**Project kick-off: bench SCARA robot arm, 7 kg, 600 mm**

Our customer supplies components to machine builders, who fit them into assembly and packing cells. Their own customers keep asking for a four-axis SCARA arm that drops into a finished cell. We plan 1,200 a year. The control cabinet, with its drives, is a separate project.

**Work**
- Payload up to 7 kg, usually 3 kg or less, over two shifts a day.
- Reach from 180 to 600 mm from the shoulder axis; shoulder swing 120° to each side.
- Vertical travel 180 mm at 1 m/s; tool rotation at 1,800°/s over at least one full turn. Both speeds may be wanted together.
- With 7 kg at full stretch, a 90° shoulder swing in 0.8 s.
- Pressing force 150 N.
- Return to a taught point within 0.03 mm.

**Fitting into the cell**
- Four M8 screws on a 150 mm square. Bench space at the foot 240 x 200 mm, including sockets but not plugs.
- One fitter must be able to lift it: 25 kg at most.
- Tool holders clamp on a 20 mm shank over 25 mm, with a flat for a set screw. A 12 mm hose must pass through the shank.
- The forearm must offer 15 signal cores, a network port, and air at 0.59 MPa in two 6 mm tubes and one 4 mm tube, all fed from the foot.
- Dry indoor use, IP20. Supply 200 V, mean input 230 W.

**Stopping and restarting**
- When the drives lose power, a 7 kg load stays up. With the control supply on, a fitter can lower it by hand.
- The arm knows its position at power-up without a homing run.

We have milling, turning, sheet metal, welding, painting and assembly in house. Our suppliers cover castings of all kinds, forgings, extrusions, stampings, plastics, rubber, gears, grinding, heat treatment and electronics.

# The design

## What the swing asks of shoulder and elbow

I split the reach into 325 and 275 mm. Equal links would also fold far enough, but 7 kg at 300 mm has 19% more inertia about the elbow than at 275 mm. Folding by 150° brings the tool to 163 mm from the shoulder.

A 90° swing in 0.8 s needs 4 × 1.57 / 0.8² = 9.8 rad/s². The payload gives 7 × 0.6² = 2.5 kg m². With a forearm of about 7.6 kg centred 140 mm past the elbow, and the rest, I estimate 5 kg m² in all. The shoulder then needs about 50 N m. Holding the elbow straight meanwhile takes about 18 N m.

The stretched arm also tips the shoulder bearing with about 87 N m at rest, and with about 310 N m when the lift pulls up with its 440 N peak. The elbow bearing then takes 440 × 0.275 + 10 = 131 N m.

## Where the drives and cables go

| Question | Chosen | Rejected |
|---|---|---|
| Reducers at shoulder and elbow | Strain wave units with crossed roller bearings | Planetary: one arc minute of play moves the tool 0.17 mm |
| Shoulder unit, Ø110 | In the base | In the arm: a hub 115 mm across would keep a 2.5 mm wall |
| Elbow motor | On the forearm, over its reducer | At the shoulder: saves under 0.1 of 5 kg m² and adds a long belt |
| Cables to the forearm | Up a fixed post at the rear of the base, then an overhead conduit | Through the shoulder: the motor shaft fills its centre |
| Lift and rotation | One hollow ball screw spline with two turning nuts | Separate screw and spline: a carriage and another bearing must travel |
| Tool rotation, 11.4:1 | Two belt stages | One stage: 14 teeth would drive 160, a 255 mm wheel in a forearm 112 mm wide |

The post limits the shoulder, so it is a wedge, and the arm swings 132° each way. Since the post is there, its head reaches over the shoulder and holds a 6005 bearing round a stub on the arm. This bearing floats axially. It has clearance, so it steadies the arm only after a small deflection; the reducer sets the position.

## Four axes, force against need

| Axis | Need | Drive | Gives |
|---|---|---|---|
| Shoulder | 50 N m | 400 W, size 25 unit, 81:1 at the output | 63 N m rated, 137 peak, 420°/s |
| Elbow | 18 N m | 200 W, size 20 unit, 50:1 | 24 N m rated, 56 peak, 720°/s |
| Lift | 150 N, 1 m/s | 100 W, 18:30 belt, 20 mm lead | 150 N rated, 440 peak, 1.15 m/s |
| Tool | 1,800°/s | 100 W, 22:80 and 14:44 belts | 3.4 N m rated, 10 peak, 2,000°/s |

The elbow's size 20 unit, at 25 N m, would be half of what the shoulder needs; at 80:1 that size is rated about 34 N m, still too little. For the lift, 0.32 N m × 30/18 × 2π / 0.02 m × 0.9 gives 151 N.

The screw nut must turn with the tool, or the tool would rise as it rotates. At 1 m/s and 1,800°/s together the nut makes 3,300 rpm and its motor 5,500, within their 4,000 and 6,000. The two axes' own top speeds can't be added: the motor would need 6,300 rpm.

The last belt sees 10 N m / 35 mm = 286 N. I set it to 160 N a side, so the slack side keeps 17 N.

## A load that must not sink

Payload and quill weigh about 75 N. At the lift motor that is 75 × 0.02 / 2π × 18/30 = 0.14 N m, against a brake of 0.32 N m. The tool motor has the same brake, because the load could otherwise unscrew the quill. A button on the forearm releases both from the 24 V line. The load then drops unless the fitter already holds its 75 N; a warning label beside the button is needed and isn't in the model yet.

All four encoders are absolute. A lithium cell behind a rear hatch keeps their count.

## Castings that hold the axes

The four structural pieces are hollow, with bosses and bored seats. At 1,200 a year a permanent steel mould suits them. Each leaves 1.5 mm on most machined faces. The inner arm has a 7 mm roof with zigzag ribs below; the forearm is a trough with a 6 mm floor.

| Pieces | Material | Process and what it asks |
|---|---|---|
| Base, shoulder bracket, inner arm, outer arm frame | A356, as cast | Gravity die cast, milled; drafted walls |
| Bracket cap, forearm cover, lower nut cover | ABS | Moulded; walls 3, 2.5 and 2 mm |
| Rear panel, hatch | DC01, 1.52 mm | Laser cut, flat |
| Bottom plate, user panel | S235, 3.42 mm | Laser cut; thick enough to tap |
| Motor plates, stand plate | 5052, 6.35 and 4.76 mm | Laser cut, tapped; motor plates lead heat to cast pads |
| Motor flange, elbow cap | 6061 | Turned; flange's spigot and bore in one chucking |
| Nut plate, countershaft holder | 6061 | Milled; bored seats |
| Shoulder stub, countershaft, stop collars | C45 | Turned |
| Washers, spacer, stand posts | 11SMnPb30 | Turned; posts from hexagon bar |
| Two small boards | FR4 | Etched, assembled |

The shoulder reducer's M4 screws grip 9 mm of casting. I estimate that such a thread bears 11 kN against 5.6 kN of preload; this needs a pull test.

Motors, reducers, ball screw spline, pulleys, belts, bearings, conduit fittings and connectors are bought.

## End stops

M10 screw heads stop both arm joints, each first through a urethane bush. At 75 mm radius the shoulder's peak torque puts 137 / 0.075 = 1.8 kN on them. On the quill, two clamped collars meet urethane rings 3 mm past each end of the 200 mm stroke.

## Thirteen lines through one conduit

Motor, encoder and control cables, earth, user lines and air fill 38% of the conduit's 31 mm bore. Both end fittings swivel, and the bundle is tied to a post at each end, so plugs aren't pulled. With the forearm straight, the distance between the fittings shrinks from 422 to 310 mm at full shoulder swing. The conduit then arches higher, and the cell must leave room above it.

## Building and opening it

1. Join shoulder motor, flange and reducer on the bench, lower them into the base and screw them down.
2. Press the stub into the inner arm and bolt the arm on. Set the bracket over the stub and tighten it where it lies; its dowel sits in a slot and only clocks it.
3. Fit the elbow reducer, forearm frame and elbow motor. Secure the motor shaft from below and close the elbow cap.
4. Fit the rotation belts and countershaft, then quill and nut plate as one unit. Lower each small motor into its slack belt and draw it back.
5. Fit the lower nut cover, the collars and the user panel. Pull in the harness while the forearm cover waits on the conduit, then close forearm cover, bracket cap, rear panel and bottom plate.

For service the forearm cover slides back and parks on the conduit.

## Check against the brief

| Target | Verdict |
|---|---|
| Reach 180–600 mm, swing 120° | Met: 163–600 mm, 132°. The tightest place, 180 mm out at 120°, takes the shoulder to 62° and folds the elbow by 146°, which puts the tool 58° further round: 62 + 58 = 120°. The forearm's nose is then 100 mm to the side of the shoulder axis and the bracket's flank 53 mm, so 47 mm stay free. Behind the base, outside the 120°, the folded forearm would hit the bracket; the controller must limit the fold there |
| Travel 180 mm, 1 m/s; tool 1,800°/s, one turn | Met: 200 mm, 1.15 m/s; 2,000°/s, 360° each way. The tool end runs from 141 mm above the foot's underside to 59 mm below it, so full travel needs a riser or the bench's edge |
| 90° in 0.8 s with 7 kg | Met by estimate: 0.71 s on rated torque |
| Pressing 150 N | Met for short presses: 440 N peak. Not shown for continuous pressing: 150 N at an assumed 90% efficiency leaves no margin, so friction and motor heat must be measured; if it falls short, the lift needs a stronger motor |
| 7 kg payload over two shifts | To be tested: stiffness, belt and reducer life, flexing of the lines in the conduit, shoulder bearing and bracket at 310 N m, and elbow bearing at 131 N m. First compare both moments with the reducers' catalogue limits; if either is exceeded, the lift's peak must be cut or the reducer enlarged |
| 0.03 mm repeatability | To be tested |
| M8 on 150 mm square | Met: four 9 mm holes, 150 mm apart each way |
| Foot 240 x 200 mm | Met: 215 x 174 mm with sockets |
| 25 kg | Met by estimate: 20 kg |
| Shank 20 mm over 25 mm, flat, 12 mm hose | Met: 30 mm free, bore 14 mm |
| Signals, network, air | Met: 15 pins, CAT5e, two 6 mm and one 4 mm unions for 1 MPa, all fed from the rear panel |
| IP20 | Met: widest gap 11.3 mm, round the quill, against a 12 mm test finger |
| 200 V, 230 W mean | Voltage met; mean input to be tested |
| Load held, lowered by hand | Met: 0.14 of 0.32 N m; button |
| Position at power-up | Met while the cell lasts: 2.4 Ah / 0.2 mA = 12,000 h of draw |

The stops are meant for peak torque and a slow overrun, not a runaway. At the shoulder, 1.8 kN on a 6 mm lever bends the M10 core with about 210 MPa, against 1,080 for class 12.9; the cast bosses have yet to be calculated. At 420°/s the loaded arm carries about 130 J; afterwards stop and reducer must be inspected. Someone could be standing just past a stop that breaks, so before release both arm joints need stronger stops, proven by test to hold the loaded arm at top speed with its motor still driving. This need is missed. A bush gives way by 3 mm at most, and 130 J over 3 mm is 43 kN on average, against the 1.8 kN above. The 12° beyond the required swing would allow 16 mm at the same radius, which brings the force down to about 10 kN with the motor's push. Still to be worked out are a buffer that takes this in the 10 mm between arm and base, one for the elbow, which has only 4° to spare, and the castings that carry both. The model doesn't have these stops yet; it still shows the M10 screws.

These weak spots remain:
- Removing the bracket means centring it on the stub again.
- The small motors run in a closed cover. I estimate 15 K across their plates at rated load, to be tested. This stays open: if the motors overheat, the cover needs vents.

design.py (build123d, millimetres) builds the pieces and their assembly, and ends with product, the parts list, where each made piece names the folder of its shop programs. Its other words: bodies: what moves as one, the first standing still; joins: how the copies of a body hold; joints: a tree, each at 0 in the pose drawn; stops: copies that meet at the end of a range; couples: gears, screws, belts and cables; cables: drawn only; order: each copy with the way it comes from, and how far; show: about six seconds of the product at work; stands: false if it is held, hung or bolted down; mounted: what a wall, door or bench holds; slack: loose by nature, but captive; in_place: wound, tied or threaded where it sits; yearly: how many are made in a year; spec: the ratings, loads, sizes and flows of such a product; turn: leaves its place by turning; aside: pushed off its place meanwhile; drives: what moves each axis; tools: tool points with their payload; unit: two parts of one bought reducer or screw. Part 1 of 4:

FILE: design.py
"""Four-axis SCARA robot, 600 mm reach, 7 kg payload. J1 stands on the origin and the arm is stretched along +x."""

import functools
import math

from build123d import *


def polar(radius, angle, x=0, y=0):
    return x + radius * math.cos(math.radians(angle)), y + radius * math.sin(math.radians(angle))


def circle_of(pcd, count, start=0, x=0):
    return [polar(pcd / 2, start + 360 * k / count, x) for k in range(count)]


def both_sides(*spots):
    return [(x, side * y) for x, y in spots for side in (-1, 1)]


def slope(angle):
    return math.tan(math.radians(angle))


def belt_centres(pitch, small, large, teeth):
    """The distance between two pulleys that a belt of so many teeth spans."""
    step, centres = (large - small) * pitch / (2 * math.pi), teeth * pitch / 2
    for _ in range(40):
        lean = math.asin(step / centres)
        centres = ((teeth - (small + large) / 2) * pitch - 2 * step * lean) / (2 * math.cos(lean))
    return centres


# Axes
LINK_1, LINK_2 = 325, 275
J2_X = LINK_1
J4_X = LINK_1 + LINK_2
J1_RANGE, J2_RANGE, J4_RANGE = 132, 150, 360
STROKE, OVERTRAVEL, STROKE_UP = 200, 3, 10  # the buffers lie OVERTRAVEL past each end; the quill stands STROKE_UP under its top stop
STROKE_DOWN = STROKE + 2 * OVERTRAVEL - STROKE_UP

# Shop practice
STOCK = 1.5  # left on castings where they are machined
DRAFT_OUT, DRAFT_IN = 1, 2
LEAD_IN = 0.5  # chamfer at seats and spigots
PLAY = 0.03  # off the diameter of a spigot
PILOT_PLAY = 0.01  # off the pilots that centre a motor or an arm on a reducer, and off the countershaft
PRESS, LIGHT_PRESS = 0.02, 0.01  # interference of a dowel or a bearing, and of a small bearing
PITCH = {3: 0.5, 4: 0.7, 5: 0.8, 6: 1, 10: 1.5}
CLEAR = {3: 3.4, 4: 4.5, 5: 5.5, 6: 6.6}
THIN, MEDIUM, THICK, HEAVY = 1.52, 3.42, 4.76, 6.35  # sheet gauges

# End stops of J1 and J2: cap screws of class 12.9, the moving ones with a urethane bush round the head
STOP_THREAD, STOP_LENGTH, STOP_HEAD_D, STOP_SEAT_D = 10, 16, 16, 18
BUMPER_D, BUMPER_H, BUMPER_GRIP = 22, 9, 0.5
STOP_R, STOP_MARGIN, STOP_SINK = 75, 0.3, 1  # J1's bush is met so many degrees past the range, and is spent before the arm reaches the post
BASE_STOPS = both_sides(polar(STOP_R, J1_RANGE + STOP_MARGIN + 2 * math.degrees(math.asin((BUMPER_D + STOP_HEAD_D) / (4 * STOP_R)))))
BASE_STOP_BOSS, BASE_STOP_Z, ARM_SPINE = 32, (137, 154), 24  # the bosses' undersides and seats; the rib that takes the arm's screw
STOP_X, STOP_TOP, STOP_BOSS = 464.5, 215, 28  # J2's bush meets the inner arm's flank just past the range

# Zeros: a key with a pin joins the hub's hole to a slot in the base, and a pin through the elbow enters the frame
ZERO_HOLE_ANGLE, ZERO_HOLE_Z, ZERO_HOLE_D, ZERO_HOLE_DEPTH = -125, 171, 6, 5
ZERO_SLOT, ZERO_SLOT_DEPTH = 6.35, 4
ELBOW_ZERO, ELBOW_ZERO_D = polar(49.5, -62, J2_X), 5
ELBOW_ZERO_WAY, ELBOW_ZERO_Z, ELBOW_ZERO_DEPTH = 5.5, 196, 6  # clearance below the reamed part; depth in the frame
ZERO_NOTCH = 1, 1.5  # J4's zero has the quill's flat under this notch, and J3's the lower collar on its buffer

# Base
BASE_REAR, BASE_FRONT, BASE_TOP, BASE_SEAT = -128, 68, 155, 161
BASE_FLANK = [(BASE_REAR - STOCK, 54), (-28, 68.5), (22, 63), (BASE_FRONT, 32.5)]  # rear corner, hip, cheek, front corner
BASE_RING = 62.5, 60  # radius of the ring round J1, at its foot and its top
PLINTH = [(BASE_REAR - STOCK, 50.5), (-64, 58), (-68, 0)], [(BASE_REAR - STOCK, 49.5), (-123, 49.5), (-78, 0)]  # at its foot and its top
FOOT_WIDTH, FOOT_EDGE, FOOT_SLOPE, FOOT_CORNER = 174, 8, 20, 5
FOOT_SQUARE, FOOT_FRONT_X, FOOT_HOLE, FOOT_SEAT_D, FOOT_SEAT_Z = 150, 38, 9, 16, 9
FOOT_HOLES = both_sides((FOOT_FRONT_X - FOOT_SQUARE, FOOT_SQUARE / 2), (FOOT_FRONT_X, FOOT_SQUARE / 2))
FOOT_DOWELS, FOOT_DOWEL_D = both_sides((-99, 67)), 6
SCOOP_X, SCOOP_LAND, SCOOP_LEAN, SCOOP_R = -34, 3, 42, 700  # the shallow scoop along each edge of the foot
BASE_WALL, BASE_CEILING, PLINTH_CEILING = 5.5, 148, 143
J1_SEAT_Z, J1_RING_LOW, J1_RING_R, J1_THROAT = 120, 104, 61, 88  # the reducer's seat and the ring that bears it
WINDOW_WIDTH, WINDOW_LOW, WINDOW_HIGH = 72, 16, 139  # behind the rear panel
BOTTOM_RECESS, BOTTOM_DEPTH, BOTTOM_CORNER = [(-124.5, 52), (-28, 67), (30, 64), (64.5, 40)], 4, 10
BOTTOM_SCREWS = both_sides((-118.5, 44), (-28, 59), (57, 26))
BASE_EARTH, BASE_EARTH_Z, BASE_EARTH_SEAT = (-75, -46), 24, 14  # under a column of its own

# Rear panel, in its own plane: u runs along -y, v is the height
PANEL_WIDTH, PANEL_LOW, PANEL_HIGH = 97, 12, 159
PANEL_SCREWS, PANEL_THREAD = [(u, v) for u in (-43, 43) for v in (24, 88, 153)], 9.5
SOCKETS, SOCKET_D, SOCKET_HEIGHT, SOCKET_THREAD = [(18.5, 36), (-18.5, 36)], 32, 17, 25  # power and signal
SOCKET_FLATS, SOCKET_NUT = 23, 6  # two flats keep a socket from turning
REAR_UNIONS, REAR_SMALL_UNION = [(-27, 68), (-9, 68)], (7, 68)
REAR_DSUB, REAR_LAN = (-18, 86), (17, 86)
REAR_EARTHS, EARTH_STUD = [(20, 69), (30.5, 69)], (4, 10)  # a clinched stud for each conductor
VENTS, VENT = [(u, v) for u in (-21, 0, 21) for v in (55.5, 135.5)], (17, 3)  # air comes in low and leaves high
HATCH_AT, HATCH, HATCH_OPENING = (0, 113.5), (72, 36), (62, 18.4)
HATCH_SCREWS, HOLDER_SCREWS = both_sides((-28, 14), (28, 14)), [(-15, 0), (15, 0)]

# Shoulder bracket and its cap
POST, POST_CORNER, POST_NOSE = [(-127.3, 46), (-81.5, 0)], 3, 13  # a wedge that the inner arm clears until its stop is spent
HEAD_LOW, HEAD_SOFFIT, HEAD_TOP, HEAD_STEP_X, HEAD_RING_R = 220, 229, 254, -18, 54
HEAD_FLANKS = {
    HEAD_LOW: [(-128.5, 51), (-90, 56), (-40, 58), (0, 57), (32, 47.5), (55.5, 22)],
    HEAD_TOP: [(-126.5, 48), (-90, 52), (-40, 53.5), (-2, 52), (27, 43), (48, 21)],
    278: [(-119, 42), (-90, 46), (-40, 47), (-6, 45), (19, 37), (37, 18)],
}
HEAD_CORNER, HEAD_WALL, HEAD_FLOOR, HEAD_WELL = 6, 4.5, 235, 226  # walls and floors
CHANNEL = [(-121, 22), (-111, 22), (-102.5, 12)]  # cable way down the post
POST_SCREWS, POST_SCREW_Z, POST_DOWEL = both_sides((-120, 28.5)) + [(-94, 0)], 208, (-98.5, 8.5)
DOWEL_SLOT = 5.5, 4, 7  # the dowel only clocks the bracket, which takes its centre from the stub
POST_SINK_D, POST_BOSS_D = 9.5, 16  # the rear counterbores start on bosses, level with the rim
TOP_BEARING, TOP_BEARING_Z, TOP_BEARING_STOP = (25, 47, 12), 221, 42  # 6005: bore, outside, width
JOURNAL_PLAY, JOURNAL_FLOAT = 0.02, 0.5  # the bearing floats on the stub, so that only the reducer sets the arm's height
CAP_RIDGE, CAP_CROWN, CAP_EDGE, CAP_WALL = [(-140, 264), (-65, 274.5), (62, 258)], 105, 5, 3
CAP_SCREWS, CAP_RECESS, CAP_SCREW_Z = both_sides((-97, 42), (21, 35)), 8.4, 257
CAP_SLEEVE_D, CAP_SLEEVE_HOLE, CAP_SLEEVE_FLANGE = 6, 5.9, (8, 0.6)  # flanged brass sleeves take the screws' preload off the plastic
GATE_RELIEF = 9.525, 0.8  # width and depth of a notch in the bracket's rear rim, under the gate of the cap
CONDUIT_X, BOSS_TOP, BOSS_R, BOSS_BLEND = -70, 293, (31, 26.5), 8

# Inner arm
ARM_LOW, ARM_CREASE, ARM_TOP = 165, 190, 213
ARM_HUB_R, ARM_NOSE, ARM_NOSE_HALF = 57.5, 58, 25
ARM_FACET, ARM_FACET_X = 3.5, (79, 117)  # the lower flank leans in, and starts on a slant
HUB_TOP, ELBOW_RING_TOP, ELBOW_RING_R = 217, 215.5, 51
ARM_ROOF, ARM_RIB, ARM_BAYS_X, ARM_BAY_HALF = 206, 6, (98, 232), 48  # ribbed beneath
ARM_HUBS_R = 52  # the bays at both ends wrap round the joints
HUB_WELL_D, HUB_WELL_Z, HUB_CORE_D, HUB_BOSS_D = 87, 196, 62, 46  # a ring-shaped well for the screws, round the stub's boss
STUB_Z, STUB_D, STUB_HEAD, STUB_SEAT_D, STUB_PRESS = 184, 28, (31, 3), 33, 0.05  # its hole is bored in one set-up with the reducer's seat
J2_SEAT_Z, ELBOW_BORE, ELBOW_RECESS_D, ELBOW_CAP_Z = 188.5, 54, 76, 176
J2_TAP_WAY = 4.5, 13  # diameter and depth of the holes through which the J2 reducer's threads are tapped from below
ELBOW_CAP_D, ELBOW_CAP_T, ELBOW_CAP_SCREWS = 73, 3, circle_of(65, 4, 45)
ELBOW_CAP_SEAL, ELBOW_CAP_PULLER = (50, 2), 6  # O-ring: bore, cord; depth of the blind M4 by which the cap is drawn
ELBOW_CAP_SPIGOT, ELBOW_CAP_GROOVE = 7, (2, 4.5, 50.8)  # height; from, to and root of the O-ring's groove

# Strain wave units of hat type, sizes 25 and 20, with their O-rings as bore and cord
J1_GEAR = dict(d=110, ring=24, height=37, pcd=102, screw=4, out_d=85, out_pcd=77, cup=62, shaft=11, hub=(0, 18.3), ring_seal=(88, 1.5), out_seal=(66, 1.5), ratio=80)
J2_GEAR = dict(d=90, ring=21, height=33.5, pcd=84, screw=3, out_d=70, out_pcd=62, cup=50, shaft=9, hub=(19.2, 37.5), ring_seal=(73, 1.5), out_seal=(54, 1), ratio=50)
RING_SCREWS, OUTPUT_SCREWS, SEAL_SQUEEZE = 12, 16, 0.22
MOTOR_FLANGE_T, MOTOR_SEAL, MOTOR_THREAD = 12, (54, 1.5), 7  # its threads are blind, to keep the grease in
GEAR_RECESS, FLANGE_SPIGOT, FLANGE_ROOM = 3.5, 3, 0.4  # the flange centres in the reducer's recess and is loose in the base
FLANGE_SCREWS, FLANGE_SINK, FLANGE_THREAD = circle_of(100, 3), (6, 3.5), 8  # they make motor and reducer one unit
J1_GEAR_Z = J1_SEAT_Z + MOTOR_FLANGE_T
J1_OUT_Z = J1_GEAR_Z + J1_GEAR["height"]
J2_OUT_Z = J2_SEAT_Z + J2_GEAR["height"]
WASHER_D, WASHER_T = 18, 3  # on shaft ends

# AC servo motors with absolute encoders; the large ones are ordered with shafts for the reducers' bores
J1_MOTOR = dict(square=60, flange=6.5, length=99, spigot=50, pcd=70, screw=5, holes=4, shaft=11, reach=30, key=4, brake=0, plugs=(-6, 8))
J2_MOTOR = dict(J1_MOTOR, length=80, shaft=9, key=3)
SMALL_MOTOR = dict(square=40, flange=5, length=95, spigot=30, pcd=46, screw=4, holes=2, shaft=8, reach=25, key=0, brake=27, plugs=(0, 0))
ENCODER_LENGTH, SPIGOT_HEIGHT, SHOULDER_HEIGHT, KEY_LENGTH, SHAFT_FLAT = 20, 2.5, 12, 10, 0.5

# Outer arm frame
FRAME_LOW, SEAM, FRAME_CORNER, ELBOW_BOSS_Z, ELBOW_BOSS_R, CHIN_Z = 224, 268, 13, 219, 42, 213
SEAM_FLANK = [(282, 29), (300, 43), (335, 52), (420, 56), (520, 54), (600, 46.5), (650, 36)]
CHIN_FLANKS = {  # these cut the facet under the nose
    223: [(270, 50), (350, 61), (420, 60), (510, 51.5), (600, 41.3), (643, 30.5)],
    269: [(260, 60), (350, 72), (420, 71), (510, 63), (603, 49.3), (652, 37.7)],
}
LUMP_FLANKS = {
    CHIN_Z - STOCK: [(547, 14), (571, 35), (602, 40.3), (641, 27.5)],
    FRAME_LOW + 2: [(530, 18), (564, 38.5), (602, 40.9), (642.7, 30)],
}
FLOOR_Z, FLOOR_FLANK = 230, [(289, 25), (304, 36.5), (337, 45), (420, 49), (520, 46.5), (600, 37.5), (638, 26)]
LIP_TOP, LIP_OUT, LIP_IN = 272, 3, 6  # locates the cover
DECK_Z, DECK_X, DECK_HALF, BOSS_D, POST_SEAT = 253, (411, 497), 46.5, 12, (2, 12.7)  # the machined tops of the bosses
MOTOR_PAD, MOTOR_PAD_AT, NOSE_ROOM = (30, 24), (5, 46), 76  # pads that take the small motors' heat; room for the roll nut pulley
J2_MOTOR_Z, J2_PAD, J2_PAD_CORNER, FRAME_SCREW_SINK = 238, 63, 7, 3.5
FRAME_EARTH, FRAME_EARTH_SEAT = (338, -36.5), (6, 12.7)  # beside the J2 motor; length and width of its bare seat

# Outer arm cover and lower nut cover
COVER_WALL, SEAM_GAP, COVER_SHOULDER = 2.5, 0.8, 10
COVER_FLANKS = {
    SEAM + SEAM_GAP: SEAM_FLANK,
    305: [(284, 28), (302, 42), (336, 50.5), (420, 54.5), (520, 52.5), (598, 45), (646, 34.8)],
    345: [(289, 26.5), (307, 39), (339, 47.5), (420, 51.5), (520, 49.5), (592, 42.5), (635, 33.3)],
    385: [(300, 24), (317, 35), (346, 43), (420, 47.5), (515, 45.5), (582, 39), (618, 31.5)],
    419: [(322, 21), (336, 30), (361, 37), (420, 41.5), (510, 39.5), (570, 34), (597, 28.5)],
}
RIDGE = [(270, 417), (501, 397), (670, 300)]  # the roof runs straight to the brow, then falls to the nose
BROW_R, ROOF_HALF, ROOF_EDGE = 70, 28, 8  # beside the flat of the roof lie bevels at 45 degrees
TURRET_FLANKS = {300: [(559, 14), (580, 31), (605, 35), (638, 24)], 357: [(569.5, 12), (584, 26.5), (605, 30.5), (634, 22)]}
TURRET_CORNER, TURRET_RIM, TURRET_BLEND, TURRET_BLEND_X = 15, 3, 2, 580  # the blend at its foot ends where the turret sinks into the roof
TURRET_WELL, TURRET_HOLE = 9, 42.5  # the turret's sunken floor lets the collar through, but no finger
ELBOW_X, RECESS_R, RECESS_FRONT, RECESS_FRONT_HALF, LEDGE_Z, LEDGE_WIDTH = 352, 25.5, 493, 21.5, 388.5, 2.5
USER_SCREWS, COVER_SCREWS, USER_WINDOW_FRONT = both_sides((380, 17.5), (428, 18.5)), both_sides((405, 19.5), (487.5, 9)), 483.5
TAB_WIDTH, USER_GAP = 9, 0.5  # the cover lifts off past the user panel, and parks on the conduit
LAMP_AT, USER_UNIONS, USER_SMALL_UNION, BUTTON_AT, USER_DSUB, USER_LAN = (395, 0), both_sides((418, 10)), (438, 9), (438, -9), (456, 0), (474, 0)
BOWL_ROWS = [(CHIN_Z, 40, 16), (204, 37.8, 13.9), (197, 33, 10)]  # height, radius round the quill, radius of the tail
BOWL_TAIL, BOWL_WALL, SLEEVE_D, SLEEVE_LOW = 33, 2, 48, 185
BOWL_SCREWS = both_sides((-42, 5.5))

# Quill, its collars, and the two nuts that turn in their own bearings
QUILL_D, QUILL_BORE, QUILL_LOW, QUILL_LENGTH, LEAD = 20, 14, 134, 402, 20
CIRCLIP = dict(t=1.2, groove=19, slot=1.3, width=2.6, lug=4, gap=3.6, hole=2)  # DIN 471, behind the upper collar
CIRCLIP_AT = QUILL_LENGTH - 3
SPLINE_ANGLES, SPLINE_BALL, SPLINE_R = (20, 160, 200, 340), 3, 10.6
COLLAR_D, COLLAR_T, COLLAR_SLIT, COLLAR_SCREW_X, COLLAR_SEAT_Y, COLLAR_SINK_D, TOOL_END = 40, 10, 1.5, 14.5, -5, 7.938, 30
NUT_BARREL, NUT_FLANGE_T, NUT_SCREWS, NUT_FACE_SCREWS = 40, 6, 6, circle_of(31, 4, 45)
SPLINE_NUT = dict(seat=56, flange=72, pcd=64, ring=23, barrel=(-17, 43))  # heights from the flange's underside
SCREW_NUT = dict(seat=62, flange=78, pcd=70, ring=24, barrel=(-8, 42))
SPLINE_NUT_Z, SCREW_NUT_Z = CHIN_Z - NUT_FLANGE_T, 279
NUT_PLATE, NUT_PLATE_CORNER, NUT_PLATE_T, NUT_PLATE_BORE = [(-58, 44.5), (0, 42.3), (42.5, 32)], 5, 9, 54
NUT_PLATE_SCREWS, NUT_PLATE_DOWELS = both_sides((-44, 39), (36.5, 25.5)), both_sides((-53, 39))
NUT_PLATE_SLOT = 5, 4  # the first dowel places the plate, and the second clocks it in a slot that points at the first

# Belt drives, HTD 3M and 5M. By pitch: land inside the pitch line, back outside it; the groove's widths, depth and radii; half a belt tooth
TOOTH = {
    3: dict(land=0.381, back=0.8, mouth=2, floor=1.84, depth=1.28, root=0.88, tip=0.27, outline=[(0.35, 1.13), (0.65, 0.93), (0.87, 0.55), (1, 0)]),
    5: dict(land=0.572, back=1.17, mouth=3.25, floor=3.05, depth=2.16, root=1.48, tip=0.43, outline=[(0.57, 2), (1.07, 1.68), (1.45, 1), (1.6, 0)]),
}
LIFT_BELT = dict(pitch=5, small=18, large=30, teeth=60, width=9, z=260.5)  # set to 35 N a side; J3's peak pulls 59 N
ROLL_BELT = dict(pitch=5, small=14, large=44, teeth=90, width=15, z=235.5)  # 160 N a side; J4's peak pulls 286 N
FAST_BELT = dict(pitch=3, small=22, large=80, teeth=96, width=9, z=260.5)  # 44 N a side; J4's peak pulls 83 N
for stage in (LIFT_BELT, ROLL_BELT, FAST_BELT):
    stage["centres"] = belt_centres(stage["pitch"], stage["small"], stage["large"], stage["teeth"])
J3_MOTOR_X = J4_X - LIFT_BELT["centres"]
COUNTER_X = J4_X - ROLL_BELT["centres"]
J4_MOTOR_X = COUNTER_X - FAST_BELT["centres"]
SMALL_MOTORS_X = J3_MOTOR_X, J4_MOTOR_X
RIM_T, RIM_HEIGHT, BELT_SIDE = 1, 2.3, 0.7  # every pulley has a flange under its belt, and every small one a second above it
COUNTER_BEARING, HOLDER_D, HOLDER_HEIGHT, HOLDER_PLATE, HOLDER_STOP = (10, 26, 8), 34, 26, (60, 91, 4.5), 22.5  # 6000
HOLDER_SLOTS, HOLDER_SLOT_WIDTH, SLOT_TRAVEL = both_sides((-24, 41), (24, 41)), 4.763, 4
MOTOR_PLATE, DECK_SCREWS, MOTOR_SLOT_WIDTH = [(-21, 22), (-12, 22), (-12, 46.5), (21, 46.5)], both_sides((-2, 39.5), (12, 39.5)), 5
SMALL_MOTOR_Z = LIP_TOP + HEAVY
BELT_SLACK = 8  # a small pulley enters its belt so much nearer to the large one, and is then drawn back

# Pulleys, bought with their bores finished, and the countershaft
MOTOR_HUB_D, MOTOR_HUB_LOW, SET_SCREW_Z = 19, 252, 255.7
PULLEY_BORE, NUT_PULLEY_SINK, NUT_PULLEY_WEB, NUT_PULLEY_PILOT = 22, 3.5, 3, 3
LIFT_NUT_FACE, ROLL_NUT_FACE = SCREW_NUT_Z + SCREW_NUT["barrel"][0], SPLINE_NUT_Z + SPLINE_NUT["barrel"][1]
LIFT_PULLEY_LOW, PINION_LOW = [stage["z"] - BELT_SIDE - RIM_T for stage in (LIFT_BELT, ROLL_BELT)]
ROLL_PULLEY_TOP, HOLDER_TOP = ROLL_NUT_FACE + NUT_PULLEY_WEB, DECK_Z + HOLDER_HEIGHT
COUNTER_BELL, COUNTER_HUB_D, COUNTER_TOP = HOLDER_D + 4, 46, HOLDER_TOP + 13  # the counter pulley reaches down round the holder
COUNTER_SHOULDER, COUNTER_HEAD, COUNTER_KEY, COUNTER_KEYWAY, SPACER_BORE = 13, 2, 3, 6.4, 10.2
COUNTERSHAFT_TOP, COUNTER_KEY_ZS = COUNTER_TOP - 0.3, ((PINION_LOW + DECK_Z) / 2, HOLDER_TOP + 6)

# Stand of the user panel, and the boards
STAND_POSTS, STAND_POST_FLATS, STAND_OUTLINE = both_sides((361, 34), (489, 30)), 7.938, [(316, 15), (352, 40), (372, 40), (386, 35.5), (495, 35.5)]
STAND_TOP = LEDGE_Z - COVER_WALL
STAND_Z, USER_Z = STAND_TOP - THICK, STAND_TOP + MEDIUM
STAND_STUD, STAND_RELIEF = 9, (3, 1.5)  # length; diameter and width of the groove behind its thread
BOARD, BOARD_T, BOARD_HOLES = (46, 36), 1.6, both_sides((-19, 14), (19, 14))
BATTERY_BOARD_X, BOARD_POST, BATTERY_PLUGS = -76, 6, dict(cell=(0, 12), encoders=(-16, 0))
ARM_BOARD_X, ARM_BOARD_POST, ARM_BOARD_HOLES = 553, 25, [(-19, 0), (19, 0)]  # it stands across the arm, on the nut plate
ARM_BOARD_Z, ARM_BOARD_POSTS = LIP_TOP + NUT_PLATE_T + ARM_BOARD_POST, [(ARM_BOARD_X - J4_X + y, -x) for x, y in ARM_BOARD_HOLES]
ARM_PLUGS = dict(harness=(-6, 12), lift=(-19, 10), roll=(-19, -9), lamp=(-6, -13), button=(5, -13))

# The harness is tied to a post at each end of the conduit, and the board's wires to a post of the stand
HARNESS_TIE = dict(bundle=15, reach=19, flats=7, strap=(4.8, 1.3), head=(5.6, 8, 7.9))
WIRE_TIE = dict(bundle=4.5, reach=9.2, flats=STAND_POST_FLATS, strap=(2.5, 1), head=(3.5, 4.6, 4.6))
TIE_POST, TIE_SEAT_Z, BRACKET_TIE_Z = 40, 242, 279
BRACKET_TIE_X, ARM_TIE_X, ARM_TIE_Z, WIRE_TIE_Z = CONDUIT_X + HARNESS_TIE["reach"], 323, 350, 338

# Threads and screw holes in the outer arm frame
MOTOR_PLATE_HOLES = [(motor + x, y) for motor in SMALL_MOTORS_X for x, y in DECK_SCREWS]
HOLDER_HOLES = [(COUNTER_X + x, y) for x, y in HOLDER_SLOTS]
DECK_HOLES = HOLDER_HOLES + STAND_POSTS
FRAME_SCREWS = circle_of(J2_GEAR["out_pcd"], OUTPUT_SCREWS, 11.25, J2_X)

# Conduit, its fittings and the user ports
CONDUIT_D, CONDUIT_BORE, FITTING_NUT_D = 40, 31, 45
FITTING_THREAD, FITTING_PITCH = 37, 1.588  # PG29
ELBOW_ANGLE, ELBOW_RISE, ELBOW_BEND, ELBOW_MOUTH = 45, 34.5, 22, 33
GLAND_SWIVEL_Z, ELBOW_SWIVEL_Z, SWIVEL_PLAY = 4, 29, 0.1  # where the fittings' heads turn
UNION_THREADS, LAMP_THREAD, BUTTON_THREAD = {6: 12, 4: 10}, 16, 12
DSUB_FLANGE, DSUB_FRONT, DSUB_REAR, DSUB_OPENING, DSUB_SCREWS = (30.8, 12.5, 1), (16.3, 7.9, 6), (19.3, 10.7, 9), (20.5, 11.4), 25  # shell E of IEC 60807
LAN_OPENING, LAN_SCREWS, JACK_POST = (16.5, 14), 27, (4.75, 5, 6)  # flats, height and stud of the posts that a D-sub plug screws to
LAN_DEPTH, SOCKET_DEPTH, LAMP_DEPTH, PORT_FLANGE = 14, 14, 9, 5
CELL_D, CELL_LENGTH, CELL_HOLDER, CELL_FLOOR, CLINCH_HEIGHT = 14.3, 50.3, (58, 17, 15), 3, 1.5  # size AA
CELL_AXIS = CELL_FLOOR + 0.2 + CELL_D / 2
LUG_T, LUG_REACH, LUG_HEIGHT, SPRING_WASHER, SERRATED_WASHER = 0.8, 7.5, 8, (4.1, 7.6, 0.9), (4.3, 8, 0.5)  # at the earth screws
PANEL_WASHER, HATCH_WASHER = SERRATED_WASHER, (3.2, 6, 0.4)  # DIN 6798 A: they lock the short screws of the rear panel and the hatch

UP = (Align.CENTER, Align.CENTER, Align.MIN)
DOWN = (Align.CENTER, Align.CENTER, Align.MAX)
REAR = Plane((BASE_REAR, 0, 0), x_dir=(0, -1, 0), z_dir=(-1, 0, 0))


# Outlines and features that several pieces share


def at(spots, z=0, x=0):
    return [(u + x, v, z) for u, v in spots]


def whole(half):
    """The corners of a symmetric outline, anticlockwise, from those on its +y side."""
    return [(x, -y) for x, y in half] + [(x, y) for x, y in half[::-1] if y]


def inset(flank, by):
    """A flank's points, moved inward; its ends move in with the flat rear and the flat nose."""
    moved = []
    for k, (x, y) in enumerate(flank):
        (x0, y0), (x1, y1) = flank[max(k - 1, 0)], flank[min(k + 1, len(flank) - 1)]
        rise = (y1 - y0) / (x1 - x0)
        along = by if k == 0 else -by if k == len(flank) - 1 else by * rise / math.hypot(1, rise)
        moved.append((x + along, y + along * rise - by * math.hypot(1, rise)))
    return moved


def hull(flank, z, corner):
    """The plan that the links share: a flat rear, two curved flanks, a flat nose and round corners."""
    other = [(x, -y) for x, y in flank]
    with BuildSketch(Plane.XY.offset(z)) as plan:
        with BuildLine():
            Spline(other)
            Line(other[-1], flank[-1])
            Spline(flank[::-1])
            Line(flank[0], other[0])
        make_face()
        fillet(plan.vertices(), corner)
    return plan.sketch


def rounded(corners, z, radius, by=0):
    """A polygon with round corners, moved inward by so much."""
    with BuildSketch(Plane.XY.offset(z)) as plan:
        Polygon(*corners, align=None)
        if by:
            offset(amount=-by, kind=Kind.INTERSECTION)
        if radius:
            fillet(plan.vertices(), radius)
    return plan.sketch


def turned(profile):
    """A piece of revolution about z, from its corners (radius, z)."""
    with BuildPart() as piece:
        with BuildSketch(Plane.XZ):
            Polygon(*profile, align=None)
        revolve(axis=Axis.Z)
    return piece.part


def rod_profile(d, length, bore=0, edge=LEAD_IN):
    """A rod or a ring with its edges broken."""
    r, b = d / 2, bore / 2
    inside = [(b + edge, length), (b, length - edge), (b, edge), (b + edge, 0)] if bore else [(0, length), (0, 0)]
    return [(r - edge, 0), (r, edge), (r, length - edge), (r - edge, length), *inside]


def cone(d, z0, z1, draft=DRAFT_IN, edge=0):
    """A drafted boss or core, d across at z0, that widens toward z1; its narrow end may have a round edge."""
    with BuildPart() as piece:
        add(turned([(0, z0), (d / 2, z0), (d / 2 + abs(z1 - z0) * slope(draft), z1), (0, z1)]))
        if edge:
            fillet(piece.edges().filter_by(GeomType.CIRCLE).sort_by(SortBy.RADIUS)[0], edge)
    return piece.part


def seat(d, mouth, floor):
    """The room of a bore, with a lead-in at its mouth."""
    way = math.copysign(1, floor - mouth)
    return turned([(0, mouth - 3 * way), (d / 2 + LEAD_IN, mouth - 3 * way), (d / 2 + LEAD_IN, mouth), (d / 2, mouth + way * LEAD_IN), (d / 2, floor), (0, floor)])


def drilled(d, depth):
    """The room of a blind hole down from z = 0, with its drill's point."""
    return turned([(0, 0), (d / 2, 0), (d / 2, -depth), (0, -depth - d / 2 * slope(31))])


@functools.cache
def tapped(size, depth):
    """The room of a blind thread down from z = 0; the drill goes two pitches further."""
    core, floor = (size - PITCH[size]) / 2, depth + 2 * PITCH[size]
    return turned([(0, 0), (size / 2, 0), (size / 2, -depth), (core, -depth), (core, -floor), (0, -floor - core * slope(31))])


def countersunk(size, depth):
    """The room of a countersunk screw (ISO 10642), down from z = 0."""
    head, shank = 1.12 * size + 0.05, CLEAR[size] / 2
    return turned([(0, 0), (head, 0), (shank, shank - head), (shank, -depth), (0, -depth)])


def egg(z, r, tail, reach):
    """Two circles and their tangents: one on the origin, and the tail so far behind it."""
    lean = math.degrees(math.acos((r - tail) / reach))
    front, back = [polar(r, side * (180 - lean)) for side in (-1, 1)], [polar(tail, side * (180 - lean), -reach) for side in (-1, 1)]
    with BuildSketch(Plane.XY.offset(z)) as plan:
        with BuildLine():
            ThreePointArc(front[0], (r, 0), front[1])
            Line(front[1], back[1])
            ThreePointArc(back[1], (-reach - tail, 0), back[0])
            Line(back[0], front[0])
        make_face()
    return plan.sketch


def from_below(spots, z, x=0):
    return [Location(spot, (180, 0, 0)) for spot in at(spots, z, x)]


# Base


def base_plan(z, by, rear):
    (_, rear_half), (hip_x, hip), (cheek_x, cheek), (nose_x, nose) = BASE_FLANK
    flank = [(rear, rear_half - by), (hip_x, hip - by), (cheek_x - by / 3, cheek - by), (nose_x - by, nose - 0.4 * by)]
    other = [(x, -y) for x, y in flank]
    with BuildSketch(Plane.XY.offset(z)) as plan:
        with BuildLine():
            Polyline(flank[1], flank[0], other[0], other[1])
            ThreePointArc(*other[1:])
            Line(other[3], flank[3])
            ThreePointArc(*flank[:0:-1])
        make_face()
        fillet(plan.vertices().group_by(Axis.X)[-1], 4)
    return plan.sketch


@functools.cache
def base_skin():
    rear, half, rise = BASE_REAR - STOCK, FOOT_WIDTH / 2, BASE_TOP + STOCK
    ridge = FOOT_EDGE + half * slope(FOOT_SLOPE)
    with BuildPart() as skin:
        with BuildSketch(Plane.XY.offset(-STOCK)):  # foot
            with Locations((BASE_FRONT, 0)):
                RectangleRounded(BASE_FRONT - rear + 2, FOOT_WIDTH, FOOT_CORNER, align=(Align.MAX, Align.CENTER))
        extrude(amount=ridge, taper=DRAFT_OUT)
        with BuildSketch(Plane.YZ):
            Polygon((-half - 1, -STOCK), (half + 1, -STOCK), (half + 1, FOOT_EDGE - slope(FOOT_SLOPE)), (0, ridge), (-half - 1, FOOT_EDGE - slope(FOOT_SLOPE)), align=None)
        extrude(amount=-2 * rear, both=True, mode=Mode.INTERSECT)
        split(bisect_by=Plane.YZ.offset(rear))
        for side in (-1, 1):
            with Locations(Location((SCOOP_X, side * half, SCOOP_LAND), (side * SCOOP_LEAN, 0, 0)) * Pos(0, side * SCOOP_R, 0)):
                Cylinder(SCOOP_R, 80, rotation=(0, 0, side * 90), mode=Mode.SUBTRACT)
        loft([base_plan(-STOCK, 0, rear), base_plan(BASE_TOP, rise * slope(DRAFT_OUT), rear)], ruled=True)
        with Locations((0, 0, BASE_TOP)):
            Cone(*BASE_RING, BASE_SEAT + STOCK - BASE_TOP, align=UP)
        loft([rounded(whole(PLINTH[0]), BASE_TOP, 0), rounded(whole(PLINTH[1]), BASE_SEAT + STOCK, 0)], ruled=True)
        with Locations(FOOT_HOLES):
            add(cone(FOOT_SEAT_D, FOOT_SEAT_Z, ridge, 3), mode=Mode.SUBTRACT)
    return skin.part


@functools.cache
def base_room():
    """The hollow of the base, open below."""
    lean, rear = (BASE_CEILING + STOCK) * slope(DRAFT_OUT), BASE_REAR + BASE_WALL
    with BuildPart() as room:
        loft([base_plan(-STOCK, BASE_WALL, rear), base_plan(BASE_CEILING, BASE_WALL + lean, rear + lean)], ruled=True)
        add(cone(2 * J1_RING_R, J1_RING_LOW, BASE_TOP), mode=Mode.SUBTRACT)
        extrude(rounded(whole([(-34, 80), (80, 80)]), J1_RING_LOW, 0), amount=60, taper=-DRAFT_IN, mode=Mode.SUBTRACT)
        fillet(room.edges().group_by(Axis.Z)[-1], 3)
        extrude(rounded(whole([(-140, 70), (-86, 70)]), PLINTH_CEILING, 0), amount=10, taper=-30, mode=Mode.SUBTRACT)
        with BuildSketch(Plane.XY.offset(-2 * STOCK)):  # columns for the screws, which run on into the walls
            for (x, y), along in zip(BOTTOM_SCREWS, (-10, -10, 0, 0, 10, 10)):
                with Locations((x + along, y + math.copysign(10, y))):
                    RectangleRounded(BOSS_D + 2 * abs(along), BOSS_D + 20, 5)
        extrude(amount=BASE_TOP, taper=-DRAFT_OUT, mode=Mode.SUBTRACT)
        fillet([edge for edge in room.edges(Select.NEW) if edge.bounding_box().size.Z > J1_RING_LOW - 5], 2)
        with BuildSketch(Plane.XY.offset(BASE_EARTH_Z - STOCK)):  # column of the earth screw
            with Locations((BASE_EARTH[0], BASE_EARTH[1] - 10)):
                SlotCenterToCenter(20, BOSS_D - 2, rotation=90)
        extrude(amount=BASE_TOP, taper=-DRAFT_OUT, mode=Mode.SUBTRACT)
        with Locations(BASE_STOPS):
            add(cone(BASE_STOP_BOSS, BASE_STOP_Z[0], BASE_TOP), mode=Mode.SUBTRACT)
    return room.part


@functools.cache
def base_window():
    with BuildPart() as window:
        with BuildSketch(REAR.offset(STOCK)):
            with Locations((0, (WINDOW_LOW + WINDOW_HIGH) / 2)):
                RectangleRounded(WINDOW_WIDTH, WINDOW_HIGH - WINDOW_LOW, 6)
        extrude(amount=-22, taper=DRAFT_IN)
    return window.part


@functools.cache
def base_cores():
    """The reducer's pocket and the cable way, cored from above."""
    with BuildPart() as cores:
        add(cone(J1_GEAR["d"] - 3 * STOCK, J1_SEAT_Z + STOCK, BASE_SEAT + STOCK, 1.5, 2))
        add(cone(J1_THROAT, J1_RING_LOW, J1_SEAT_Z + STOCK))
        loft([rounded(whole(CHANNEL), PLINTH_CEILING, 3, 1.5), rounded(whole(CHANNEL), BASE_SEAT + STOCK, 3.7, 0.8)], ruled=True)
    return cores.part


def base_casting():
    with BuildPart() as casting:
        add(base_skin())
        add([base_room(), base_window(), base_cores()], mode=Mode.SUBTRACT)
    return casting.part


def make_base():
    with BuildPart() as base:
        add(base_casting())
        with Locations((BASE_REAR, 0, 0)):  # foot, rear face and top are faced
            Box(300, 300, BASE_SEAT, align=(Align.MIN, Align.CENTER, Align.MIN), mode=Mode.INTERSECT)
        extrude(rounded(whole(BOTTOM_RECESS), 0, BOTTOM_CORNER), amount=BOTTOM_DEPTH, mode=Mode.SUBTRACT)
        add(seat(J1_GEAR["d"], BASE_SEAT, J1_SEAT_Z), mode=Mode.SUBTRACT)
        with Locations(FOOT_HOLES):
            Cylinder(FOOT_HOLE / 2, 40, mode=Mode.SUBTRACT)
        with Locations(FOOT_DOWELS):
            Cylinder(FOOT_DOWEL_D / 2, 40, mode=Mode.SUBTRACT)
        with Locations(from_below(BOTTOM_SCREWS, BOTTOM_DEPTH)):
            add(tapped(3, 8), mode=Mode.SUBTRACT)
        with Locations(from_below([BASE_EARTH], BASE_EARTH_Z)):
            Cylinder(BASE_EARTH_SEAT / 2, 2 * STOCK, align=UP, mode=Mode.SUBTRACT)
            add(tapped(4, 8), mode=Mode.SUBTRACT)
        with Locations(at(circle_of(J1_GEAR["pcd"], RING_SCREWS, 15), J1_SEAT_Z)):  # tapped through from below, clear of the seat's wall
            Cylinder(4 / 2, J1_SEAT_Z - J1_RING_LOW, align=DOWN, mode=Mode.SUBTRACT)
        with Locations(at(POST_SCREWS, BASE_SEAT)):
            add(tapped(5, 10), mode=Mode.SUBTRACT)
        with Locations(at([POST_DOWEL], BASE_SEAT)):
            add(drilled(4 - PRESS, 7), mode=Mode.SUBTRACT)
        with Locations(at(BASE_STOPS, BASE_STOP_Z[1])):
            Cylinder(STOP_SEAT_D / 2, 10, align=UP, mode=Mode.SUBTRACT)
            Cylinder(STOP_THREAD / 2, BASE_STOP_Z[1] - BASE_STOP_Z[0], align=DOWN, mode=Mode.SUBTRACT)
        with Locations(Location((*polar(ARM_HUB_R, ZERO_HOLE_ANGLE), BASE_SEAT), ZERO_HOLE_ANGLE)):
            Box(14, ZERO_SLOT, ZERO_SLOT_DEPTH, align=DOWN, mode=Mode.SUBTRACT)
        with Locations([REAR.location * Pos(u, v) for u, v in PANEL_SCREWS]):
            add(tapped(4, PANEL_THREAD), mode=Mode.SUBTRACT)
    return base.part


def make_bottom_plate():
    with BuildPart() as plate:
        extrude(rounded(whole(BOTTOM_RECESS), 0, BOTTOM_CORNER, 0.5), amount=MEDIUM)
        with Locations(from_below(BOTTOM_SCREWS, 0)):
            add(countersunk(3, MEDIUM), mode=Mode.SUBTRACT)
        with Locations(at(BOARD_HOLES, 0, BATTERY_BOARD_X)):
            Cylinder(3 / 2, MEDIUM, align=UP, mode=Mode.SUBTRACT)
    return plate.part


def d_shape(width, height):
    """The outline of a D-sub shell."""
    with BuildSketch() as shell:
        Trapezoid(width, height, 80)
        fillet(shell.vertices(), 2)
    return shell.sketch


def port_openings(unions, small_union, dsub, lan, turn):
    """The cut-outs of the user ports, which both panels have."""
    with BuildSketch() as openings:
        with Locations(unions):
            Circle(UNION_THREADS[6] / 2 + 0.15)
        with Locations(small_union):
            Circle(UNION_THREADS[4] / 2 + 0.15)
        with Locations(Location(dsub, turn)):
            add(d_shape(*DSUB_OPENING))
            with GridLocations(DSUB_SCREWS, 0, 2, 1):
                Circle(3 / 2)
        with Locations(Location(lan, turn)):
            RectangleRounded(*LAN_OPENING, 1)
            with GridLocations(LAN_SCREWS, 0, 2, 1):
                Circle(3.2 / 2)
    return openings.sketch


def double_d(play=0):
    """The section of a cabinet socket's barrel."""
    with BuildSketch() as barrel:
        Circle((SOCKET_THREAD + play) / 2)
        Rectangle(SOCKET_FLATS + play, 2 * SOCKET_THREAD, mode=Mode.INTERSECT)
    return barrel.sketch


def make_rear_panel():
    with BuildPart() as panel:
        with BuildSketch():
            with Locations((0, (PANEL_LOW + PANEL_HIGH) / 2)):
                RectangleRounded(PANEL_WIDTH, PANEL_HIGH - PANEL_LOW, 4)
            with Locations(PANEL_SCREWS):
                Circle(CLEAR[4] / 2, mode=Mode.SUBTRACT)
            with Locations(REAR_EARTHS):
                Circle(EARTH_STUD[0] / 2, mode=Mode.SUBTRACT)
            with Locations(SOCKETS):
                add(double_d(0.4), mode=Mode.SUBTRACT)
            with Locations(VENTS):
                SlotOverall(*VENT, mode=Mode.SUBTRACT)
            with Locations(HATCH_AT):
                RectangleRounded(*HATCH_OPENING, 2, mode=Mode.SUBTRACT)
                with Locations(HATCH_SCREWS):
                    Circle(4.2 / 2, mode=Mode.SUBTRACT)  # for self-clinching nuts M3
            add(port_openings(REAR_UNIONS, REAR_SMALL_UNION, REAR_DSUB, REAR_LAN, 0), mode=Mode.SUBTRACT)
        extrude(amount=THIN)
    return panel.part


def make_battery_hatch():
    with BuildPart() as hatch:
        with BuildSketch():
            RectangleRounded(*HATCH, 3)
            with Locations(HATCH_SCREWS):
                Circle(CLEAR[3] / 2, mode=Mode.SUBTRACT)
            with Locations(HOLDER_SCREWS):
                Circle(4.2 / 2, mode=Mode.SUBTRACT)  # for self-clinching nuts M3
        extrude(amount=THIN)
    return hatch.part


def motor_holes(motor):
    return circle_of(motor["pcd"], motor["holes"], 45)


def motor_flange_profile():
    r, t, spigot, bore = (J1_GEAR["d"] - FLANGE_ROOM) / 2, MOTOR_FLANGE_T, (J1_GEAR["out_d"] - PILOT_PLAY) / 2, J1_MOTOR["spigot"] / 2
    top = t + FLANGE_SPIGOT
    outside = [(r - LEAD_IN, 0), (r, LEAD_IN), (r, t - LEAD_IN), (r - LEAD_IN, t), (spigot, t), (spigot, top - LEAD_IN), (spigot - LEAD_IN, top)]
    return [*outside, (bore + LEAD_IN, top), (bore, top - LEAD_IN), (bore, LEAD_IN), (bore + LEAD_IN, 0)]


def make_motor_flange():
    """Centres the J1 motor on its reducer: the bore takes the motor's spigot, and its own spigot enters the reducer."""
    with BuildPart() as flange:
        add(turned(motor_flange_profile()))
        with Locations(circle_of(J1_GEAR["pcd"], RING_SCREWS, 15)):
            Hole(CLEAR[4] / 2)
        with Locations(FLANGE_SCREWS):
            Hole(CLEAR[3] / 2)
            Cylinder(FLANGE_SINK[0] / 2, FLANGE_SINK[1], align=UP, mode=Mode.SUBTRACT)
        with Locations(from_below(motor_holes(J1_MOTOR), 0)):
            add(tapped(J1_MOTOR["screw"], MOTOR_THREAD), mode=Mode.SUBTRACT)
        add(seal_groove(MOTOR_SEAL, 0), mode=Mode.SUBTRACT)
    return flange.part


def shaft_washer_profile():
    r, bore = WASHER_D / 2, CLEAR[4] / 2
    return [(bore, 0), (r, 0), (r, WASHER_T - LEAD_IN), (r - LEAD_IN, WASHER_T), (bore, WASHER_T)]


def make_shaft_washer():
    return turned(shaft_washer_profile())


# Shoulder bracket


def post_plan(z):
    by = (HEAD_SOFFIT - z) * slope(DRAFT_OUT)
    with BuildSketch(Plane.XY.offset(z)) as plan:
        add(rounded(whole(POST), 0, 0, by))
        fillet(plan.vertices().sort_by(Axis.X)[-1], POST_NOSE - by)
        fillet(plan.vertices().group_by(Axis.X)[0], POST_CORNER)
    return plan.sketch


def soffit():
    """All that lies under the bracket's head; the die parts here."""
    with BuildPart() as under:
        with BuildSketch(Plane.XZ):
            Polygon((-200, 100), (120, 100), (120, HEAD_LOW), (HEAD_STEP_X, HEAD_LOW), (HEAD_STEP_X - 5, HEAD_SOFFIT), (-200, HEAD_SOFFIT), align=None)
        extrude(amount=120, both=True)
    return under.part


@functools.cache
def bracket_skin():
    with BuildPart() as skin:
        loft([hull(HEAD_FLANKS[HEAD_LOW], HEAD_LOW, HEAD_CORNER), hull(inset(HEAD_FLANKS[HEAD_TOP], 0.2), HEAD_TOP + STOCK, HEAD_CORNER)], ruled=True)
        add(soffit(), mode=Mode.SUBTRACT)
        add(cone(2 * HEAD_RING_R - 1, HEAD_LOW, HEAD_SOFFIT + 1, 3))
        loft([post_plan(BASE_SEAT - STOCK), post_plan(HEAD_SOFFIT)], ruled=True)
    return skin.part


@functools.cache
def bracket_room():
    """The trough in the head, the cable way down the post and the cored bearing hole."""
    top = HEAD_TOP + STOCK
    with BuildPart() as room:
        loft([hull(inset(HEAD_FLANKS[HEAD_TOP], HEAD_WALL + 1), HEAD_WELL, 4), hull(inset(HEAD_FLANKS[HEAD_TOP], HEAD_WALL), top, 5)], ruled=True)
        with BuildSketch(Plane.XZ):
            Polygon((-140, HEAD_LOW), (0, HEAD_LOW), (HEAD_STEP_X + 3, HEAD_FLOOR), (-140, HEAD_FLOOR), align=None)
        extrude(amount=70, both=True, mode=Mode.SUBTRACT)
        fillet(room.edges().filter_by_position(Axis.Z, HEAD_LOW, HEAD_FLOOR + 0.1), 2)
        add(cone(TOP_BEARING[1] + 11, HEAD_FLOOR + 3, HEAD_LOW), mode=Mode.SUBTRACT)
        with Locations((BRACKET_TIE_X, 0)):
            add(cone(BOSS_D, TIE_SEAT_Z + STOCK, HEAD_LOW), mode=Mode.SUBTRACT)
        with BuildSketch(Plane.XY.offset(top + 1)):  # bosses of the cap's screws, which run on into the wall
            with Locations([(x, y + math.copysign(10, y)) for x, y in CAP_SCREWS]):
                SlotCenterToCenter(20, BOSS_D, rotation=90)
        extrude(amount=HEAD_LOW - top, taper=-DRAFT_IN, mode=Mode.SUBTRACT)
        with Locations(POST_SCREWS[:2]):
            add(cone(POST_BOSS_D, top + 1, HEAD_LOW, DRAFT_OUT), mode=Mode.SUBTRACT)
        loft([rounded(whole(CHANNEL), BASE_SEAT - STOCK, 3, 1.4), rounded(whole(CHANNEL), HEAD_FLOOR + 1, 4.4)], ruled=True)
        extrude(rounded(whole(CHANNEL), HEAD_FLOOR + 1, 4.4), amount=top - HEAD_FLOOR - 1, taper=-DRAFT_OUT)  # the cable way runs on past the bosses
        add(cone(TOP_BEARING_STOP - 1, HEAD_LOW, HEAD_FLOOR + 4))
    return room.part


def bracket_casting():
    with BuildPart() as casting:
        add(bracket_skin())
        add(bracket_room(), mode=Mode.SUBTRACT)
    return casting.part


def make_shoulder_bracket():
    with BuildPart() as bracket:
        add(bracket_casting())
        with Locations((0, 0, BASE_SEAT)):  # foot and rim are faced
            Box(400, 200, HEAD_TOP - BASE_SEAT, align=UP, mode=Mode.INTERSECT)
        add(seat(TOP_BEARING[1] - PRESS, HEAD_LOW, TOP_BEARING_Z + TOP_BEARING[2]), mode=Mode.SUBTRACT)
        with Locations(at(POST_SCREWS, POST_SCREW_Z)):
            Cylinder(POST_SINK_D / 2, HEAD_TOP - POST_SCREW_Z, align=UP, mode=Mode.SUBTRACT)
            Cylinder(CLEAR[5] / 2, POST_SCREW_Z - BASE_SEAT, align=DOWN, mode=Mode.SUBTRACT)
        with BuildSketch(Plane.XY.offset(BASE_SEAT)):
            with Locations(POST_DOWEL):
                SlotOverall(*DOWEL_SLOT[:2])
        extrude(amount=DOWEL_SLOT[2], mode=Mode.SUBTRACT)
        with Locations((BRACKET_TIE_X, 0, TIE_SEAT_Z)):
            Cylinder(BOSS_D / 2 + 1, 2 * STOCK, align=UP, mode=Mode.SUBTRACT)
            add(tapped(4, 9.5), mode=Mode.SUBTRACT)
        with Locations(at(CAP_SCREWS, HEAD_TOP)):
            add(tapped(4, 10.5), mode=Mode.SUBTRACT)
        with Locations((HEAD_FLANKS[HEAD_TOP][0][0], 0, HEAD_TOP)):
            Box(4 * HEAD_WALL, *GATE_RELIEF, align=DOWN, mode=Mode.SUBTRACT)
    return bracket.part

@functools.cache
def cap_body(wall):
    """The cap as a solid, or with its wall the room inside it."""
    low, high = list(HEAD_FLANKS)[1:]
    ridge, axis_z = [(x, z - wall) for x, z in CAP_RIDGE], CAP_RIDGE[1][1] - CAP_CROWN
    with BuildPart() as body:
        loft([hull(inset(HEAD_FLANKS[z], wall), z, HEAD_CORNER + (z - low) / 4 - wall) for z in (low, high)], ruled=True)
        with BuildSketch(Plane.XZ):
            with BuildLine():
                ThreePointArc(*ridge)
                Polyline(ridge[2], (ridge[2][0], axis_z), (ridge[0][0], axis_z), ridge[0])
            make_face()
        crown = revolve(axis=Axis((0, 0, axis_z), (1, 0, 0)), mode=Mode.PRIVATE)
        add(crown.rotate(Axis((0, 0, axis_z), (1, 0, 0)), 180), mode=Mode.INTERSECT)
        if not wall:
            fillet(body.faces().sort_by(Axis.Z)[-1].edges(), CAP_EDGE)
        with Locations((CONDUIT_X, 0, low + 6)):
            Cone(BOSS_R[0] - wall, BOSS_R[1] - wall, BOSS_TOP - wall - low - 6, align=UP)
        fillet(body.edges(Select.NEW), BOSS_BLEND + wall)
        if not wall:
            fillet(body.edges().sort_by(Axis.Z)[-1], 1.5)
    return body.part


def cap_room():
    with BuildPart() as room:
        add(cap_body(CAP_WALL))
        with Locations(CAP_SCREWS):
            add(cone(CAP_RECESS + 4, HEAD_TOP - 1, BOSS_TOP, 1), mode=Mode.SUBTRACT)
    return room.part


def cap_openings():
    with BuildPart() as openings:
        with Locations(CAP_SCREWS):
            add(cone(CAP_RECESS, CAP_SCREW_Z, BOSS_TOP, 1))
            add(cone(CAP_SLEEVE_HOLE, HEAD_TOP, CAP_SCREW_Z, 0))
        with Locations((CONDUIT_X, 0)):
            add(cone(FITTING_THREAD + 0.4, BOSS_TOP - CAP_WALL, BOSS_TOP, 1))
    return openings.part


def make_bracket_cap():
    with BuildPart() as cap:
        add(cap_body(0))
        add(cap_room(), mode=Mode.SUBTRACT)
        add(cap_openings(), mode=Mode.SUBTRACT)
    return cap.part


# Inner arm


def arm_plan(z, by=0, facet=0, start=None):
    """The plan of the inner arm; from start on, its flanks and nose lie further in by the facet."""
    turns = [(start, 0), (ARM_FACET_X[1], facet)] if start else []
    flank = [(x, ARM_HUB_R - by - more) for x, more in [(0, 0), *turns, (J2_X, facet)]]
    nose = (J2_X + ARM_NOSE - by - facet, ARM_NOSE_HALF - (by + facet) / 2)
    with BuildSketch(Plane.XY.offset(z)) as plan:
        with BuildLine():
            ThreePointArc(flank[0], (by - ARM_HUB_R, 0), (0, -flank[0][1]))
            Polyline([(x, -y) for x, y in flank])
            TangentArc((J2_X, -flank[-1][1]), (nose[0], -nose[1]), tangent=(1, 0))
            Line((nose[0], -nose[1]), nose)
            TangentArc(flank[-1], nose, tangent=(1, 0))
            Polyline(flank[::-1])
        make_face()
    return plan.sketch


@functools.cache
def arm_skin():
    with BuildPart() as skin:
        loft([arm_plan(ARM_CREASE), arm_plan(ARM_TOP, 0.6)], ruled=True)
        fillet(skin.edges().group_by(Axis.Z)[-1], 1)
        loft([arm_plan(ARM_LOW - STOCK, 0.7, ARM_FACET, ARM_FACET_X[0]), arm_plan(ARM_CREASE, start=ARM_FACET_X[1] - 1)], ruled=True)
        with Locations((0, 0, ARM_TOP)):
            Cone(ARM_HUB_R - 1.7, ARM_HUB_R - 2.1, HUB_TOP + STOCK - ARM_TOP, align=UP)
        with Locations((J2_X, 0, ARM_TOP)):
            Cone(ELBOW_RING_R, ELBOW_RING_R - 2, ELBOW_RING_TOP + STOCK - ARM_TOP, align=UP)
        fillet([edge for edge in skin.edges().filter_by(GeomType.CIRCLE) if abs(edge.radius - ELBOW_RING_R) < 0.01], 2)
    return skin.part


@functools.cache
def arm_lower_cores():
    """The bays between the zigzag ribs, the grease room over J1 and the recess under J2."""
    (first, last), half, low = ARM_BAYS_X, ARM_BAY_HALF + ARM_RIB / 2, ARM_LOW - STOCK
    knots = [(first - ARM_RIB / 2 + k * (last - first + ARM_RIB) / 3, half * (-1) ** k) for k in range(4)]
    knots = [(knots[0][0], -half), *knots, (knots[-1][0], half)]
    with BuildPart() as cores:
        for k in range(4):
            corners = knots[k : k + 3] if k % 2 else knots[k : k + 3][::-1]
            extrude(rounded(corners, low, 7, ARM_RIB / 2), amount=ARM_ROOF - low, dir=(0, 0, 1), taper=1.5)
        with BuildSketch(Plane.XY.offset(low)) as bays:
            for x, rib, spine in zip((0, J2_X), (first - ARM_RIB, last + ARM_RIB), (ARM_SPINE, ARM_RIB)):
                with Locations(((x + rib) / 2, 0)):
                    Rectangle(abs(rib - x), 2 * ARM_BAY_HALF)
                    Rectangle(abs(rib - x), spine, mode=Mode.SUBTRACT)
                with Locations((x, 0)):
                    Circle(ARM_HUBS_R, mode=Mode.SUBTRACT)
            fillet(bays.vertices(), 6)
        extrude(amount=ARM_ROOF - low, taper=1.5)
        fillet(cores.edges().group_by(Axis.Z)[-1], 4)
        add(cone(HUB_CORE_D, STUB_Z - STOCK, low, edge=3))
        with Locations((J2_X, 0)):
            add(cone(ELBOW_RECESS_D - 2 * STOCK - 1, ELBOW_CAP_Z - STOCK, low, edge=2))
    return cores.part


@functools.cache
def arm_upper_cores():
    with BuildPart() as cores:
        add(cone(HUB_WELL_D - 3 * STOCK, HUB_WELL_Z + STOCK, HUB_TOP + STOCK, edge=2))
        add(cone(HUB_BOSS_D + 2 * STOCK, HUB_TOP + STOCK, HUB_WELL_Z), mode=Mode.SUBTRACT)
        add(cone(STUB_D - 4 * STOCK, STUB_Z - STOCK, HUB_TOP + STOCK))
        with Locations((J2_X, 0)):
            add(cone(J2_GEAR["d"] - 3 * STOCK, J2_SEAT_Z + STOCK, ELBOW_RING_TOP + STOCK, edge=2))
            add(cone(ELBOW_BORE - 2 * STOCK, ELBOW_CAP_Z - STOCK, J2_SEAT_Z + STOCK))
    return cores.part


def arm_casting():
    with BuildPart() as casting:
        add(arm_skin())
        add([arm_lower_cores(), arm_upper_cores()], mode=Mode.SUBTRACT)
    return casting.part


def make_inner_arm():
    with BuildPart() as arm:
        add(arm_casting())
        with Locations((0, 0, ARM_LOW)):  # the underside and both rings are faced
            Box(900, 200, HUB_TOP - ARM_LOW, align=UP, mode=Mode.INTERSECT)
        with Locations((J2_X, 0, ELBOW_RING_TOP)):
            Cylinder(ARM_HUB_R, 5, align=UP, mode=Mode.SUBTRACT)
        add([seat(J1_GEAR["out_d"], ARM_LOW, J1_OUT_Z), seat(STUB_D, STUB_Z, HUB_TOP)], mode=Mode.SUBTRACT)
        with Locations((0, 0, STUB_Z)):
            Cylinder(STUB_SEAT_D / 2, 2 * STOCK, align=DOWN, mode=Mode.SUBTRACT)
        with Locations((0, 0, HUB_WELL_Z)):
            add(tube(HUB_BOSS_D, HUB_WELL_D, HUB_TOP - HUB_WELL_Z), mode=Mode.SUBTRACT)
        with Locations(at(circle_of(J1_GEAR["out_pcd"], OUTPUT_SCREWS, 11.25), ARM_LOW)):
            Cylinder(CLEAR[4] / 2, HUB_WELL_Z - ARM_LOW, align=UP, mode=Mode.SUBTRACT)
        with Locations(from_below([(STOP_R, 0)], ARM_LOW + STOP_SINK)):
            Cylinder(STOP_SEAT_D / 2, STOP_SINK, align=UP, mode=Mode.SUBTRACT)
            add(tapped(STOP_THREAD, STOP_LENGTH + 2.5), mode=Mode.SUBTRACT)
        with Locations(from_below([ELBOW_ZERO], ARM_LOW)):
            add(drilled(ELBOW_ZERO_WAY, ELBOW_ZERO_Z - ARM_LOW), mode=Mode.SUBTRACT)
            Cylinder(ELBOW_ZERO_D / 2, HUB_TOP - ARM_LOW, align=DOWN, mode=Mode.SUBTRACT)
        with Locations(Location((0, 0, ZERO_HOLE_Z), ZERO_HOLE_ANGLE) * Location((ARM_HUB_R, 0, 0), (0, 90, 0))):
            add(drilled(ZERO_HOLE_D, ZERO_HOLE_DEPTH), mode=Mode.SUBTRACT)
        with Locations((J2_X, 0)):
            add([seat(J2_GEAR["d"], ELBOW_RING_TOP, J2_SEAT_Z), seat(ELBOW_BORE, ELBOW_CAP_Z, J2_SEAT_Z)], mode=Mode.SUBTRACT)
        with Locations((J2_X, 0, ELBOW_CAP_Z)):
            Cylinder(ELBOW_RECESS_D / 2, 20, align=DOWN, mode=Mode.SUBTRACT)
        with Locations(from_below(circle_of(J2_GEAR["pcd"], RING_SCREWS, 15), ARM_LOW, J2_X)):
            add(drilled(*J2_TAP_WAY), mode=Mode.SUBTRACT)
            Cylinder(3 / 2, J2_SEAT_Z - ARM_LOW, align=DOWN, mode=Mode.SUBTRACT)
        with Locations(from_below(ELBOW_CAP_SCREWS, ELBOW_CAP_Z, J2_X)):
            add(tapped(3, 8), mode=Mode.SUBTRACT)
    return arm.part
